**Background**

People with a terrace, balcony or porch want to stand flower pots, lanterns and ornaments at two heights, and to clear the stand away in winter. Garden centres need a folding two-tier wire plant rack that ships and stores flat. We will make 20,000 a year. We are a metal goods maker with the usual cutting, forming, machining, joining and finishing equipment. Our suppliers cover castings, mouldings, timber, springs, fasteners and plating.

**Goals**

- One person sets it up and folds it without tools. Nothing comes loose or has to be added.
- Once set up, it stays open when knocked.
- It looks like traditional garden furniture: black, with ornament on the back and sides.
- Pots with a base as small as 80 mm stand steadily on the shelf's bars.
- Plants up to 250 mm tall fit on the lower tier, which stands at least 120 mm above the floor, clear of splashes.
- A guard at least 40 mm high keeps pots from sliding off both ends of each shelf.

**Constraints**

- Open: at most 650 mm wide, 300 mm deep and 900 mm high. Folded: at most 55 mm thick.
- Mass: at most 3.5 kg.
- Each shelf carries 50 N, either spread out or as one pot (base 150 mm or more) anywhere on it, without permanent bending. It also takes 75 N spread evenly without permanent bending.
- Sag under 50 N spread evenly: at most 5 mm.
- It stays upright on paving that falls 5°, empty or with 50 N spread over the upper shelf alone.
- A 20 N sideways push by hand bends nothing permanently.
- It lives outdoors in rain from spring to autumn. Water must not collect inside it.
- No sharp ends where hands can reach.
- It meets only the floor and the pots.

The designer's answer:

## What the brief fixes first

Two demands pull against each other: shelves deep enough for pots, and a pack of 55 mm with nothing loose. The shelves must therefore fold while attached, and the parts that hold their front edges must fold too.

The shelf load governs the wire. Half of 50 N goes to the rear edge and half to the front, which has to span the open front. The mass limit governs the posts.

## Getting 259 mm of depth into 46 mm

| Layout | Result at the brief's limits |
|---|---|
| One welded frame | As thick folded as open, about 260 mm |
| Folding sides, lift-out shelves | Flat, but two loose pieces |
| Shelves that fold down | The lower one, 240 mm deep, needs its hinge at least 240 mm up to hang flat; both tiers and their pots then stand about 90 mm higher |
| Shelves that fold up, then sides that fold in over them | Flat, joined, and the pots' weight keeps it open |

I take the last. Five flat welded units result: a back, two sides and two shelves.

The shelves hinge at 150 and 450 mm. Raised, the lower one reaches 150 + 240.5 = 390.5 mm and stays below the upper hinge. Each side reaches 222 mm from its hinge axis to the edge of its foot. Half the distance between the posts is 273.5 mm, so the sides do not overlap.

The side's hinge axis stands 28 mm in front of the back post. On the post's own axis, the folding side would run into the raised shelves. At 28 mm the shelf hooks just touch the shelves' rear rods as the side comes flat. Folded thickness is 28 + 9 + 9 = 46 mm over the feet.

## Shelves that lock the sides

Each front leg carries a U-shaped hook for each shelf. The shelf's end rod drops in, which supports the front edge and stops the side moving in or out. A plain peg would carry the pots but leave the side free. The U is 7 mm wide inside for a 5 mm rod. Its inner tip splays 40° to gather a side that stands too wide. Lifting the front edges of both shelves about 15 mm frees the side to swing outward.

## Wire sizes for the shelf

The front edge carries 25 N over 523 mm. The seven deck wires help the front rod, each by the square of its share of the distance from the rear hinge, which adds up to 2.2 wires. With free ends:

- I = 30.7 + 2.2 × 4.0 = 39.5 mm⁴
- sag = 5 × 25 × 523³ / (384 × 210,000 × 39.5) = 5.6 mm

The frame restrains its corners, so I expect about 3 mm. A 4 mm front rod gives 10.4 mm by the same sum, and aluminium about 17 mm. So the frame is 5 mm steel rod with 3 mm deck wires.

Deck pitch is 29.75 mm. That is less than the 40 mm radius of the smallest pot, so a wire lies on each side of its centre anywhere between the outer wires.

Six 3.5 mm uprights tie the back rails together, with gaps of 75 mm. Three would leave 133 mm: a small pot could slip out at the back and, from a balcony, hit someone below. An 80 mm pot pushed hard back leans on two uprights instead.

A 150 mm pot pushed back between the two middle uprights puts up to 38 N on the middle of a rail. With one on each shelf, the three 5 mm rails share 76 N through these uprights, 229 mm from the posts. A loaded rail also bends over the 78 mm between them: (76/3 × 229/2 + 38 × 78/4) / 12.3 = 296 MPa, under the yield of 355 MPa.

## Posts light enough to carry

Posts and legs are 10 × 1.2 mm tube. Solid 10 mm bar would add 45.4 mm² × 3,866 mm × 7.85 × 10⁻⁶ = 1.4 kg and break the mass limit. The hinge posts end 144 mm above the floor, which leaves four feet at the corners.

## Hinges that can be painted

Closed eyes would trap the units together before coating, leaving the bearing faces bare or painted shut. I form both kinds of hinge open, coat the units apart and close the hinges afterwards.

- **Sides:** 15 × 2 mm straps form eyes of 11 mm bore round the hinge posts. Four 80 µm coats leave 0.7 mm of play. A rivet shuts each strap.
- **Collars:** rings welded on the hinge post keep the straps away from the rail welds. The upper one carries the side; the lower limits lift to 2 mm.
- **Shelves:** three strip clips per shelf wrap the rear rod. Their tips land on the back rail, which sets the bore at 5.8 mm. The end rods run 1 mm outside the outer clips and locate the shelf.

The shelf is 528 mm long, so it rises between the strap eyes with 2 mm to spare at each end.

## Ornament that also works

Each side has a band of rings and ovals at each shelf. The band's top stands 51 mm above the deck and forms the end guard. A bent arm ties the tall hinge post to the front leg. Scrolls fill the back above the top rail. They are bent in one plane, so one shape serves both hands.

## Making 20,000 a year

| Pieces (per rack) | Material | Process and what it asks |
|---|---|---|
| Back posts, legs, hinge posts (6) | S235 tube | Sawn; square ends, and a wall thick enough for arc welding |
| Back and band rails, uprights, shelf rods, deck wires (43) | S355 wire | Straightened and cut from coil; few diameters, free ends chamfered |
| Scrolls, arms, hooks (8) | S235 wire | CNC bent; arm end ground to meet its post |
| Rings, ovals (12) | S235 wire | Bent; the rail weld closes the joint |
| Hinge straps (4) | S355 strip | Pierced, cropped, tumbled, formed open |
| Shelf clips (6) | DC01 strip | Cropped, tumbled, formed open; soft enough to close |
| Collars, feet (8) | S235 sheet | Blanked and tumbled |
| Finials (6) | C10C | Cold headed; no undercut |
| Strap rivets (4) | Zinc-plated steel | Bought, 3 mm |

The finish is phosphate and black polyester powder, about 80 µm.

## Order of assembly

1. Weld the back, with its open straps and clips.
2. Weld the sides, slipping the collars on the hinge posts before the rails go in.
3. Resistance weld the shelves.
4. Coat the five units apart. No welding follows.
5. Lay the hinge posts in the straps, close and rivet them.
6. Drop the shelves' rear rods into the clips and close them. Lacquer the rivet heads.

## Check against the brief

- **Tools and loose parts:** met; none. Folding by one person is to be tested: a hand must hold the raised shelves until the sides are swung in. If that fails, they need a catch.
- **Stays open:** met while the shelves are down; both must rise about 15 mm in front to free a side.
- **Appearance:** met; black, with scrolls, rings and ovals.
- **80 mm pots:** met between the outer deck wires, except on the hook tips at the front corners; 29.75 mm pitch against a 40 mm radius. Missed beyond those wires: the base drops onto rods 3 mm lower and tilts 5 to 6°. Deck wires nearer the long rods must be worked out.
- **Lower tier:** met; 287 mm clear under the upper hooks (250 needed), deck at 155 mm (120 needed).
- **End guard:** met, 51 mm (40 needed).
- **Open size:** met, 565 × 259 × 793 mm (limit 650 × 300 × 900).
- **Folded:** met, 46 mm (limit 55).
- **Mass:** met at nominal sizes; 3.30 kg of steel and about 0.05 kg of coat against 3.5 kg. Weld metal and tube tolerance are still to be added.
- **75 N spread:** met by calculation with both shelves loaded; about 155 MPa in the front rod and under 190 MPa in the back rails against a 355 MPa yield, under 40 MPa in hooks and clips.
- **50 N pot anywhere:** to be tested. The worst places are the middle of the back rails, 296 MPa with a pot on each shelf, and the middle of the front rod, estimated at 270 MPa, against a 355 MPa yield.
- **Sag:** not shown, and to be tested; 5.6 mm with free ends exceeds the 5 mm limit, about 3 mm expected. The frame with welded corners must be calculated first. Failing that, 6 mm front rods give 3.1 mm with free ends and add 0.07 kg.
- **5° slope:** to be tested. Pots centred 150 mm above the upper deck tip at atan(125/605) = 11.7°; the empty rack at an estimated 13°.
- **20 N push:** to be tested. I estimate that about 50 N along the rack bends the back rails.
- **Rain:** to be tested. The tube tops are shut and the lower ends open, but the holes in the feet lie flat on the paving and may drain slowly. A groove under each foot would vent them; it isn't in the model yet. Coating life is also to be tested.
- **Sharp ends:** met; chamfered wires, deburred tube, tumbled strip.
- **Meets only floor and pots:** met in use; four feet, no fixings.

Still open:

- A released side can swing outward to 163°, and forcing it there can bend the hinge. The force must be worked out and the strap or stop strengthened to suit.
- The coat will wear through in the hinges. They need zinc under the powder, or sleeves.
- Folded, the rack must be laid flat or leant on a wall. The buyer must say whether a wall is allowed in storage.
- The hook tips stand about 7 mm above the deck at the front corners and tilt any pot set on them. They must be lowered.

design.py (build123d, millimetres) builds the pieces and their assembly, and ends with product, the parts list, where each made piece names the folder of its shop programs. Its other words: bodies: what moves as one, the first standing still; joins: how the copies of a body hold; joints: a tree, each at 0 in the pose drawn; after: joints that move first; holds_by: the pair that keeps a setting, or hand, or load; stops: copies that meet at the end of a range; order: each copy with the way it comes from, and how far; show: about six seconds of the product at work; carries: the load of its use; yearly: how many are made in a year; spec: the ratings, loads, sizes and flows of such a product; turn: leaves its place by turning.

FILE: design.py
"""Folding two-tier plant rack. The back stands in the plane x = 0; the open front faces -x."""
from math import acos, asin, atan2, cos, degrees, hypot, radians, sin, sqrt

from build123d import *


WIDTH, DEPTH, HEIGHT = 565, 259, 793
SHELF_Z = (150, 450)
PLAY = 0.5                       # between a shelf's rear rod and its back rail
END_PLAY = 1                     # along each shelf hinge
END_CHAMFER = 0.5                # on free ends of wire

# Posts, feet and finials
TUBE_D = 10
TUBE_WALL = 1.2
FOOT_D, FOOT_T = 18, 2.5
DRAIN_D = 4                      # vents the tube in welding and curing; frames are spray washed feet down
BALL_D, COLLAR_D = 14, 11
BALL_RISE = 7.5                  # tube end to the ball's centre
NOSE_D, NOSE_L = (7.5, 6.7), 1.5
FINIAL_EDGE_R = 0.4
LEG_TOP, HINGE_TOP, HINGE_BOTTOM = 571, 761.5, 144
POST_Y = (WIDTH - FOOT_D) / 2
LEG_X = FOOT_D - DEPTH
FINIAL_H = BALL_RISE + BALL_D / 2
BACK_POST_L = HEIGHT - FINIAL_H - FOOT_T
LEG_L = LEG_TOP - FINIAL_H - FOOT_T
HINGE_POST_L = HINGE_TOP - FINIAL_H - HINGE_BOTTOM

# Back
RAIL_D, TOP_RAIL_Z = 5, 682.5
UPRIGHT_D, UPRIGHTS, UPRIGHT_BOTTOM = 3.5, 6, 145
RAIL_L = 2 * POST_Y - TUBE_D
UPRIGHT_L = TOP_RAIL_Z + RAIL_D / 2 - UPRIGHT_BOTTOM
UPRIGHT_X = (RAIL_D + UPRIGHT_D) / 2
UPRIGHT_Y = [POST_Y * (2 * (i + 1) / (UPRIGHTS + 1) - 1) for i in range(UPRIGHTS)]

# Sides
HINGE_X = -28
ROD_D = 4.5                      # band rails
WIRE_D = 2.5                     # rings and ovals
RING_D, OVAL_L = 50, 83          # outside
BAND_H = RING_D + ROD_D
BAND_X = (LEG_X + HINGE_X) / 2
BAND_RAIL_L = HINGE_X - LEG_X - TUBE_D
RING_X = (BAND_X - (OVAL_L + RING_D) / 2, BAND_X + (OVAL_L + RING_D) / 2)

# Shelves
SHELF_L, SHELF_D = 528, 238      # overall, and between the centres of the long rods
FRAME_D, DECK_D = 5, 3
CROSS_RODS, DECK_WIRES = 4, 7
PIVOT_X = -(RAIL_D + FRAME_D) / 2 - PLAY
END_Y = (SHELF_L - FRAME_D) / 2
CROSS_ROD_L = SHELF_D - FRAME_D
CROSS_Y = [END_Y * (2 * i / (CROSS_RODS - 1) - 1) for i in range(CROSS_RODS)]
DECK_X = [PIVOT_X - SHELF_D * (i + 1) / (DECK_WIRES + 1) for i in range(DECK_WIRES)]

# Bent wires and strips are lists of steps: a straight length, or (angle, centre-line radius), positive to the left.
LOOP_R = (RING_D - WIRE_D) / 2
OVAL_FLAT = OVAL_L - RING_D
RING = [(360, LOOP_R)]
OVAL = [OVAL_FLAT / 2, (180, LOOP_R), OVAL_FLAT, (180, LOOP_R), OVAL_FLAT / 2]

HOOK_D, HOOK_R = 5, 6
HOOK_TAIL, HOOK_FLANK = 6, 2
HOOK_SPLAY, HOOK_TIP = 40, 6
HOOK_CHAMFER = 1.5
HOOK = [HOOK_TAIL, (180, HOOK_R), HOOK_FLANK, (-HOOK_SPLAY, HOOK_R), HOOK_TIP]
HOOK_Y = END_Y + HOOK_R
HOOK_X = LEG_X + sqrt(((TUBE_D + HOOK_D) / 2)**2 - (POST_Y - HOOK_Y)**2)
HOOK_TOP = HOOK_TAIL + HOOK_R - (HOOK_D + FRAME_D) / 2

STRAP_H = 15
STRAP_T = 2
EYE_BORE = TUBE_D + 1            # 0.7 of play between the coats
LAP_GAP = 0.2
RIVET_D, RIVET_HOLE_D, RIVET_EDGE = 3, 3.3, 5
BEAD = 3                         # kept clear for a fillet weld
EYE_R, NECK_R, NECK_FLAT = (EYE_BORE + STRAP_T) / 2, 2 * STRAP_T, STRAP_T
LEG_OFFSET = (STRAP_T + LAP_GAP) / 2
NECK = degrees(acos((LEG_OFFSET + NECK_R) / hypot(EYE_R + NECK_R, NECK_FLAT)) - atan2(NECK_FLAT, EYE_R + NECK_R))
STRAP_LEG = -HINGE_X - TUBE_D / 2 - (EYE_R + NECK_R) * sin(radians(NECK)) - NECK_FLAT * cos(radians(NECK))
STRAP = [STRAP_LEG, (-NECK, NECK_R), NECK_FLAT, (180 + 2 * NECK, EYE_R), NECK_FLAT, (-NECK, NECK_R), STRAP_LEG - BEAD]
RIVET_X, RIVET_GRIP = -TUBE_D / 2 - BEAD - RIVET_EDGE, 2 * STRAP_T + LAP_GAP

# Collars on the hinge post keep the straps off the rails' welds: the side hangs on the upper one, the lower stops it lifting
THRUST_D, THRUST_T = 15, 2
THRUST_BORE = TUBE_D + 0.3
LIFT_PLAY = 2
THRUST_Z = (SHELF_Z[0] + ROD_D / 2, SHELF_Z[1] + BAND_H - ROD_D / 2 - BEAD - THRUST_T)
STRAP_Z = (THRUST_Z[0] + THRUST_T + LIFT_PLAY + STRAP_H / 2, THRUST_Z[1] - STRAP_H / 2)

CLIP_W = 16
CLIP_T = 1.5
CLIP_BORE = FRAME_D + 0.8        # 0.5 of play between the coats
CLIP_LAP = 0.5
LIP_L, LIP_ANGLE = 2, 45
LIP_R = (RAIL_D + CLIP_T) / 2
CLIP_WRAP = 180 + 2 * degrees(atan2((CLIP_BORE - RAIL_D) / 2, -PIVOT_X))
CLIP = [LIP_L, (LIP_ANGLE, LIP_R), -PIVOT_X, (CLIP_WRAP, (CLIP_BORE + CLIP_T) / 2), CLIP_LAP - PIVOT_X]
CLIP_END_Y = END_Y - FRAME_D / 2 - END_PLAY - CLIP_W / 2
CLIP_Y = (-CLIP_END_Y, 0, CLIP_END_Y)              # the middle one sits between two uprights, clear of their welds

ARM_D, ARM_R, ARM_SLOPE = 6, 30, 19
ARM_X, ARM_LOW_Z, ARM_HIGH_Z = -188, 511, 738
ARM_TRIM = 1.5
ARM_SIN, ARM_COS = sin(radians(ARM_SLOPE)), cos(radians(ARM_SLOPE))
ARM_RUN = (HINGE_X - TUBE_D / 2 - ARM_X - ARM_R * (1 - ARM_SIN)) / ARM_COS
ARM_RISE = ARM_HIGH_Z - ARM_LOW_Z - ARM_R * (1 + ARM_COS) - ARM_RUN * ARM_SIN
ARM = [ARM_X - ARM_R - LEG_X - TUBE_D / 2, (90, ARM_R), ARM_RISE, (ARM_SLOPE - 90, ARM_R), ARM_RUN + ARM_TRIM]

# Scroll: the inner curl touches its twin and the top rail, the outer curl the top rail and the post
SCROLL_D, ARCH_R = 4, 45
INNER_TAIL, INNER_TILT, INNER_R = 12, 15, (8, 22, 31, 34)
OUTER_TAIL, OUTER_TILT, OUTER_R = 15, 10, (25, 24, 18, 6)
SPAN = RAIL_L / 2 - SCROLL_D - ARCH_R - OUTER_R[0]      # from the arch's centre to the outer curl's
DROP = INNER_R[3] - OUTER_R[0]
SLOPE = degrees(atan2(DROP, SPAN) + asin((ARCH_R + OUTER_R[0]) / hypot(SPAN, DROP)))
SLOPE_L = sqrt(SPAN**2 + DROP**2 - (ARCH_R + OUTER_R[0])**2)
SCROLL = [INNER_TAIL, (-90 - INNER_TILT, INNER_R[0]), (-180, INNER_R[1]), (-90, INNER_R[2]), (-90, INNER_R[3]),
          (-90 - SLOPE, ARCH_R), SLOPE_L,
          (90 + SLOPE, OUTER_R[0]), (90, OUTER_R[1]), (90 - OUTER_TILT, OUTER_R[2]), (90, OUTER_R[3]), OUTER_TAIL]
SCROLL_START = (Vector(SCROLL_D / 2 + INNER_R[3] + INNER_R[2] - 2 * INNER_R[1] + INNER_R[0], SCROLL_D / 2 + INNER_R[2])
                + Vector(INNER_TAIL, -INNER_R[0]).rotate(Axis.Z, INNER_TILT))

# Travel to the stops, degrees
SIDE_OUT, SIDE_FOLD, LOWER_LIFT, UPPER_LIFT = -163, 89.9, 90.7, 90.1


def straight(d, length, wall=None):
    """A length of rod or tube, along z from 0."""
    with BuildPart() as piece:
        with BuildSketch():
            Circle(d / 2)
            if wall:
                Circle(d / 2 - wall, mode=Mode.SUBTRACT)
        extrude(amount=length)
    return piece.part


def washer(d, bore, thickness):
    with BuildPart() as piece:
        with BuildSketch():
            Circle(d / 2)
        extrude(amount=thickness)
        Hole(bore / 2)
    return piece.part


def centre_line(steps):
    """The path of a wire or strip in the xy plane, from the origin along +x."""
    with BuildLine() as path:
        at, heading = Vector(0, 0), Vector(1, 0)
        for step in steps:
            if isinstance(step, tuple):
                edge = JernArc(at, heading, radius=step[1], arc_size=step[0])
            else:
                edge = Line(at, at + heading * step)
            at, heading = edge @ 1, edge % 1
    return path.wire()


def bent(d, steps):
    """A bent wire."""
    path = centre_line(steps)
    with BuildPart() as piece:
        with BuildSketch(Plane.YZ):
            Circle(d / 2)
        sweep(path=path)
    return piece.part


def folded(thickness, width, steps):
    """A bent strip, with its width along z."""
    path = centre_line(steps)
    with BuildPart() as piece:
        with BuildSketch(Plane.YZ):
            Rectangle(thickness, width)
        sweep(path=path)
    return piece.part


def chamfered(stock, size=END_CHAMFER):
    """Breaks the outer edges of both cut ends, where hands can meet them."""
    with BuildPart() as piece:
        add(stock)
        ends = piece.faces().filter_by(GeomType.PLANE)
        chamfer([end.outer_wire().edge() for end in ends], size)
    return piece.part


def make_back_post():
    return straight(TUBE_D, BACK_POST_L, TUBE_WALL)


def make_front_leg():
    return straight(TUBE_D, LEG_L, TUBE_WALL)


def make_hinge_post():
    return straight(TUBE_D, HINGE_POST_L, TUBE_WALL)


def make_hinge_collar():
    return washer(THRUST_D, THRUST_BORE, THRUST_T)


def make_back_rail():
    return straight(RAIL_D, RAIL_L)


def make_upright():
    return chamfered(straight(UPRIGHT_D, UPRIGHT_L))


def make_band_rail():
    return straight(ROD_D, BAND_RAIL_L)


def make_long_rod():
    return chamfered(straight(FRAME_D, SHELF_L))


def make_cross_rod():
    return straight(FRAME_D, CROSS_ROD_L)


def make_deck_wire():
    return chamfered(straight(DECK_D, SHELF_L))


def make_scroll():
    return chamfered(bent(SCROLL_D, SCROLL))


def make_arm():
    with BuildPart() as arm:
        add(bent(ARM_D, ARM))
        split(bisect_by=Plane.YZ.offset(BAND_RAIL_L), keep=Keep.BOTTOM)
    return arm.part


def make_ring():
    return bent(WIRE_D, RING)


def make_oval():
    return bent(WIRE_D, OVAL)


def make_shelf_hook():
    return chamfered(bent(HOOK_D, HOOK), HOOK_CHAMFER)


def make_hinge_strap(steps=STRAP):
    """From the back post round the eye to the short leg, with a rivet hole in each leg."""
    path = centre_line(steps)
    holes = [(BEAD + RIVET_EDGE) / path.length, 1 - RIVET_EDGE / path.length]
    with BuildPart() as strap:
        add(folded(STRAP_T, STRAP_H, steps))
        with Locations([Plane(path @ at, z_dir=(path % at).cross(Vector(0, 0, 1))) for at in holes]):
            Cylinder(RIVET_HOLE_D / 2, STRAP_T + LAP_GAP, mode=Mode.SUBTRACT)
    return strap.part


def make_shelf_clip(steps=CLIP):
    return folded(CLIP_T, CLIP_W, steps)


def make_strap_rivet():
    """Solid round-head rivet as set, through both legs from z = 0 down."""
    head_d, head_h = 1.75 * RIVET_D, 0.6 * RIVET_D
    with BuildPart() as rivet:
        with BuildSketch(Plane.XZ):
            with BuildLine():
                dome = TangentArc((0, head_h), (head_d / 2, 0), tangent=(1, 0))
                shank = Polyline(dome @ 1, (RIVET_D / 2, 0), (RIVET_D / 2, -RIVET_GRIP / 2))
                mirror([dome, shank], about=Plane.XZ.offset(RIVET_GRIP / 2))
                Line(dome @ 0, (0, -RIVET_GRIP - head_h))
            make_face()
        revolve(axis=Axis.Z)
    return rivet.part


def make_foot():
    return washer(FOOT_D, DRAIN_D, FOOT_T)


def make_finial():
    """Ball, collar and nose; the collar sits on the tube's end at z = 0."""
    with BuildPart() as finial:
        with BuildSketch(Plane.XZ) as section:
            with Locations((0, BALL_RISE)):
                Circle(BALL_D / 2)
            Rectangle(COLLAR_D, BALL_RISE, align=(Align.CENTER, Align.MIN))
            Polygon((0, 0), (0, -NOSE_L), (NOSE_D[1] / 2, -NOSE_L), (NOSE_D[0] / 2, 0), align=None)
            split(bisect_by=Plane.YZ)
            corners = section.vertices().filter_by(lambda v: v.X > NOSE_D[1] / 4 and v.Y < BALL_RISE / 4)
            fillet(corners.filter_by(lambda v: v.X > TUBE_D / 2 or v.Y < -NOSE_L / 2), FINIAL_EDGE_R)
        revolve(axis=Axis.Z)
    return finial.part


SIDES = (-1, 1)                  # near side, far side
ALONG_X, ALONG_Y, ON_EDGE = (0, 90, 0), (-90, 0, 0), (90, 0, 0)


def facing(origin, way):
    """Stands a flat wire upright, parallel to the back, with its x axis along way * y."""
    return Plane(origin, x_dir=(0, way, 0), z_dir=(way, 0, 0)).location


def forward(origin, width_way):
    """Points a strip from the back toward the front."""
    return Plane(origin, x_dir=(-1, 0, 0), z_dir=width_way).location


if __name__ == "__main__":
    back_post, front_leg, hinge_post = make_back_post(), make_front_leg(), make_hinge_post()
    back_rail, upright, scroll = make_back_rail(), make_upright(), make_scroll()
    band_rail, ring, oval, arm, hook = make_band_rail(), make_ring(), make_oval(), make_arm(), make_shelf_hook()
    long_rod, cross_rod, deck_wire = make_long_rod(), make_cross_rod(), make_deck_wire()
    strap, rivet, collar, clip = make_hinge_strap(), make_strap_rivet(), make_hinge_collar(), make_shelf_clip()
    foot, finial = make_foot(), make_finial()
    on_rod, on_frame = (ROD_D + WIRE_D) / 2, (FRAME_D + DECK_D) / 2
    curl = Location(SCROLL_START, (0, 0, 180 + INNER_TILT))
    seated = Rot(Z=-LIP_ANGLE) * Pos(-LIP_L, -LIP_R)
    tops = ((0, HEIGHT), (LEG_X, LEG_TOP), (HINGE_X, HINGE_TOP))
    assembly = Compound(children=[
        *[Location((0, s * POST_Y, FOOT_T)) * back_post for s in SIDES],  # Back post
        *[Location((0, -RAIL_L / 2, z), ALONG_Y) * back_rail for z in (*SHELF_Z, TOP_RAIL_Z)],  # Back rail
        *[Location((UPRIGHT_X, y, UPRIGHT_BOTTOM)) * upright for y in UPRIGHT_Y],  # Upright
        *[facing((0, 0, TOP_RAIL_Z + RAIL_D / 2), s) * curl * scroll for s in SIDES],  # Scroll
        *[Location((LEG_X, s * POST_Y, FOOT_T)) * front_leg for s in SIDES],  # Front leg
        *[Location((HINGE_X, s * POST_Y, HINGE_BOTTOM)) * hinge_post for s in SIDES],  # Hinge post
        *[Location((LEG_X + TUBE_D / 2, s * POST_Y, z + h), ALONG_X) * band_rail for s in SIDES for z in SHELF_Z for h in (0, BAND_H)],  # Band rail
        *[Location((x, s * POST_Y, z + on_rod), ON_EDGE) * ring for s in SIDES for z in SHELF_Z for x in RING_X],  # Ring
        *[Location((BAND_X, s * POST_Y, z + on_rod), ON_EDGE) * oval for s in SIDES for z in SHELF_Z],  # Oval
        *[Location((LEG_X + TUBE_D / 2, s * POST_Y, ARM_LOW_Z), ON_EDGE) * arm for s in SIDES],  # Arm
        *[facing((HOOK_X, s * HOOK_Y, z + HOOK_TOP), -s) * Rot(Z=-90) * hook for s in SIDES for z in SHELF_Z],  # Shelf hook
        *[Location((HINGE_X, s * POST_Y, z)) * collar for s in SIDES for z in THRUST_Z],  # Hinge collar
        *[forward((-TUBE_D / 2, s * (POST_Y - LEG_OFFSET), z), (0, 0, -s)) * strap for s in SIDES for z in STRAP_Z],  # Hinge strap
        *[Location((RIVET_X, s * POST_Y + RIVET_GRIP / 2, z), ALONG_Y) * rivet for s in SIDES for z in STRAP_Z],  # Strap rivet
        *[Location((x, -SHELF_L / 2, z), ALONG_Y) * long_rod for z in SHELF_Z for x in (PIVOT_X, PIVOT_X - SHELF_D)],  # Long rod
        *[Location((PIVOT_X - SHELF_D + FRAME_D / 2, y, z), ALONG_X) * cross_rod for z in SHELF_Z for y in CROSS_Y],  # Cross rod
        *[Location((x, -SHELF_L / 2, z + on_frame), ALONG_Y) * deck_wire for z in SHELF_Z for x in DECK_X],  # Deck wire
        *[forward((0, y, z), (0, 1, 0)) * seated * clip for z in SHELF_Z for y in CLIP_Y],  # Shelf clip
        *[Location((x, s * POST_Y, 0)) * foot for x in (0, LEG_X) for s in SIDES],  # Foot
        *[Location((x, s * POST_Y, top - FINIAL_H)) * finial for x, top in tops for s in SIDES],  # Finial
    ])


def copies(piece, count, group=0):
    """The names of one group of a piece's copies, where each group has count of them."""
    return [f"{piece}-{group * count + i + 1}" for i in range(count)]


def welds(first, second):
    # Weld beads, and the set-down where wires cross, are left out: welded pieces only touch
    return [[a, b, "weld"] for a in first for b in second]


def put(names, way, travel=40):
    return {"put": names, "from": way, "travel": travel}


UP, DOWN, REAR, FRONT = [0, 0, 1], [0, 0, -1], [1, 0, 0], [-1, 0, 0]


def back_unit():
    """Welds and steps of the back: MIG in a flat jig; uprights and finials resistance welded."""
    posts, rails, uprights = copies("Back post", 2), copies("Back rail", 3), copies("Upright", UPRIGHTS)
    scrolls, feet, finials = copies("Scroll", 2), copies("Foot", 2), copies("Finial", 2)
    straps, clips = copies("Hinge strap", 4), copies("Shelf clip", 2 * len(CLIP_Y))
    joins = welds(rails, posts + uprights) + welds(scrolls, rails[-1:]) + welds(scrolls[:1], scrolls[1:])
    for i in (0, 1):
        joins += welds(copies("Hinge strap", 2, i), [posts[i]]) + welds(copies("Shelf clip", len(CLIP_Y), i), [rails[i]])
    for post, *on_post in zip(posts, scrolls, feet, finials):
        joins += welds(on_post, [post])
    steps = [{"put": posts}, put(feet, DOWN), put(finials, UP), put(rails, REAR), put(uprights, REAR),
             put(scrolls[:1], REAR), put(scrolls[1:], REAR), put(straps, FRONT), put(clips, DOWN)]
    return joins, steps


def side_unit(i):
    """Copies, welds and steps of a side: MIG in a flat jig; finials resistance welded."""
    # A collar is welded only on the face away from its strap; the lower collar and each hook share a band rail's bead
    leg, post, arm = (copies(piece, 1, i) for piece in ("Front leg", "Hinge post", "Arm"))
    foot, leg_ball, post_ball = copies("Foot", 1, 2 + i), copies("Finial", 1, 2 + i), copies("Finial", 1, 4 + i)
    rails, rings = copies("Band rail", 4, i), copies("Ring", 4, i)
    ovals, hooks, collars = copies("Oval", 2, i), copies("Shelf hook", 2, i), copies("Hinge collar", 2, i)
    joins = welds(rails + arm, leg + post) + welds(foot + leg_ball + hooks, leg) + welds(post_ball + collars, post)
    for band in (0, 1):
        pair = slice(2 * band, 2 * band + 2)
        joins += welds(rings[pair] + [ovals[band]], rails[pair]) + welds(rings[pair], [ovals[band]])
    inward = [0, -SIDES[i], 0]
    steps = [{"put": post + leg}, put(foot, DOWN), put(leg_ball + post_ball, UP),
             put(collars, DOWN, 400), put(rails, inward), put(ovals, inward),
             put(rings, inward), put(arm, inward), put(hooks, inward)]
    return leg + post + arm + foot + leg_ball + post_ball + rails + rings + ovals + hooks + collars, joins, steps


def shelf_unit(i):
    """Copies, welds and steps of a shelf: resistance welded, the frame in T-butts, the deck at its crossings."""
    long, cross, deck = copies("Long rod", 2, i), copies("Cross rod", CROSS_RODS, i), copies("Deck wire", DECK_WIRES, i)
    return long + cross + deck, welds(long + deck, cross), [{"put": long}, put(cross, UP), put(deck, UP)]


back_joins, back_steps = back_unit()
units = {"near side": side_unit(0), "far side": side_unit(1), "lower shelf": shelf_unit(0), "upper shelf": shelf_unit(1)}

MATERIALS = {
    "mild steel S235": ["Back post", "Front leg", "Hinge post", "Hinge collar", "Scroll", "Ring", "Oval", "Arm", "Shelf hook", "Foot"],
    "structural steel S355": ["Back rail", "Upright", "Band rail", "Long rod", "Cross rod", "Deck wire", "Hinge strap"],
    "steel DC01": ["Shelf clip"],
    "cold-heading steel C10C": ["Finial"],
}
PIECES = {name: {"folder": name.lower().replace(" ", "_"), "material": material, "finish": "black paint"}
          for material, names in MATERIALS.items() for name in names}
for name in ("Hinge strap", "Shelf clip"):
    PIECES[name]["set"] = True
# Zinc plated; the heads are lacquered once set
PIECES["Strap rivet"] = {"bought": f"RIVET {RIVET_D}x{RIVET_GRIP}", "material": "zinc steel", "finish": "black paint"}
RAISED = {"lower lift": 90, "upper lift": 90}

product = {
    "name": "Folding two-tier garden plant rack",
    "yearly": 20000,
    "pieces": PIECES,
    "bodies": {"back": copies("Back post", 2), **{name: unit[0] for name, unit in units.items()}},
    "joins": back_joins + [join for unit in units.values() for join in unit[1]],

    "joints": [
        # Lowered, a shelf lies in its hooks by its weight; raised, a hand holds it until the sides are swung in.
        {"name": "lower lift", "type": "hinge", "on": "back", "moves": "lower shelf", "at": [PIVOT_X, 0, SHELF_Z[0]],
         "axis": [0, 1, 0], "range": [0, LOWER_LIFT], "holds_by": "hand"},
        {"name": "upper lift", "type": "hinge", "on": "back", "moves": "upper shelf", "at": [PIVOT_X, 0, SHELF_Z[1]],
         "axis": [0, 1, 0], "range": [0, UPPER_LIFT], "holds_by": "hand"},
        # The lowered shelves lock the sides at 0. Folded, the rack is held, laid flat or leant on a wall.
        # A lift of 4 degrees frees a side to swing outward; only folding inward needs the whole lift
        {"name": "near fold", "type": "hinge", "on": "back", "moves": "near side", "at": [HINGE_X, -POST_Y, STRAP_Z[1]],
         "axis": DOWN, "range": [SIDE_OUT, SIDE_FOLD], "after": RAISED},
        {"name": "far fold", "type": "hinge", "on": "back", "moves": "far side", "at": [HINGE_X, POST_Y, STRAP_Z[1]],
         "axis": UP, "range": [SIDE_OUT, SIDE_FOLD], "after": RAISED},
    ],
    "stops": [
        {"joint": "lower lift", "at": 0, "between": ["Cross rod-1", "Shelf hook-1"]},
        {"joint": "upper lift", "at": 0, "between": ["Cross rod-5", "Shelf hook-2"]},
        {"joint": "lower lift", "at": LOWER_LIFT, "between": ["Deck wire-7", "Upright-2"]},
        {"joint": "upper lift", "at": UPPER_LIFT, "between": ["Cross rod-6", "Back rail-3"]},
        {"joint": "near fold", "at": SIDE_OUT, "between": ["Arm-1", "Back post-1"]},
        {"joint": "far fold", "at": SIDE_OUT, "between": ["Arm-2", "Back post-2"]},
        {"joint": "near fold", "at": SIDE_FOLD, "between": ["Shelf hook-1", "Long rod-1"]},
        {"joint": "far fold", "at": SIDE_FOLD, "between": ["Shelf hook-3", "Long rod-1"]},
    ],
    "order": [
        *back_steps,
        *[{"group": name, "steps": unit[2]} for name, unit in units.items()],
        # All welding is done: the five units are powder coated apart, and only then hinged together
        {"put": ["@near side"], "path": [[3, -6, 0], [0, -50, 0]]}, put(copies("Strap rivet", 2, 0), [0, -1, 0]),
        {"put": ["@far side"], "path": [[3, 6, 0], [0, 50, 0]]}, put(copies("Strap rivet", 2, 1), [0, 1, 0]),
        *[{"put": [name], "turn": {"at": [PIVOT_X, 0, z], "axis": [0, 1, 0], "angle": 10},
           "path": [[0, 0, 3], [4, 0, 4], [0, 0, 30], [-300, 0, 0]]} for name, z in zip(("@lower shelf", "@upper shelf"), SHELF_Z)],
    ],
    "show": [
        {"move": RAISED, "seconds": 1.5},
        {"move": {"near fold": SIDE_FOLD, "far fold": SIDE_FOLD}, "seconds": 1.5},
        {"move": {"near fold": 0, "far fold": 0}, "seconds": 1.5},
        {"move": {"lower lift": 0, "upper lift": 0}, "seconds": 1.5},
    ],
    "carries": [{"on": copies("Deck wire", DECK_WIRES, i), "newtons": 50} for i in (0, 1)],
    "spec": {"size": [DEPTH, WIDTH, HEIGHT], "grams": 3303, "use": "outdoor"},
}
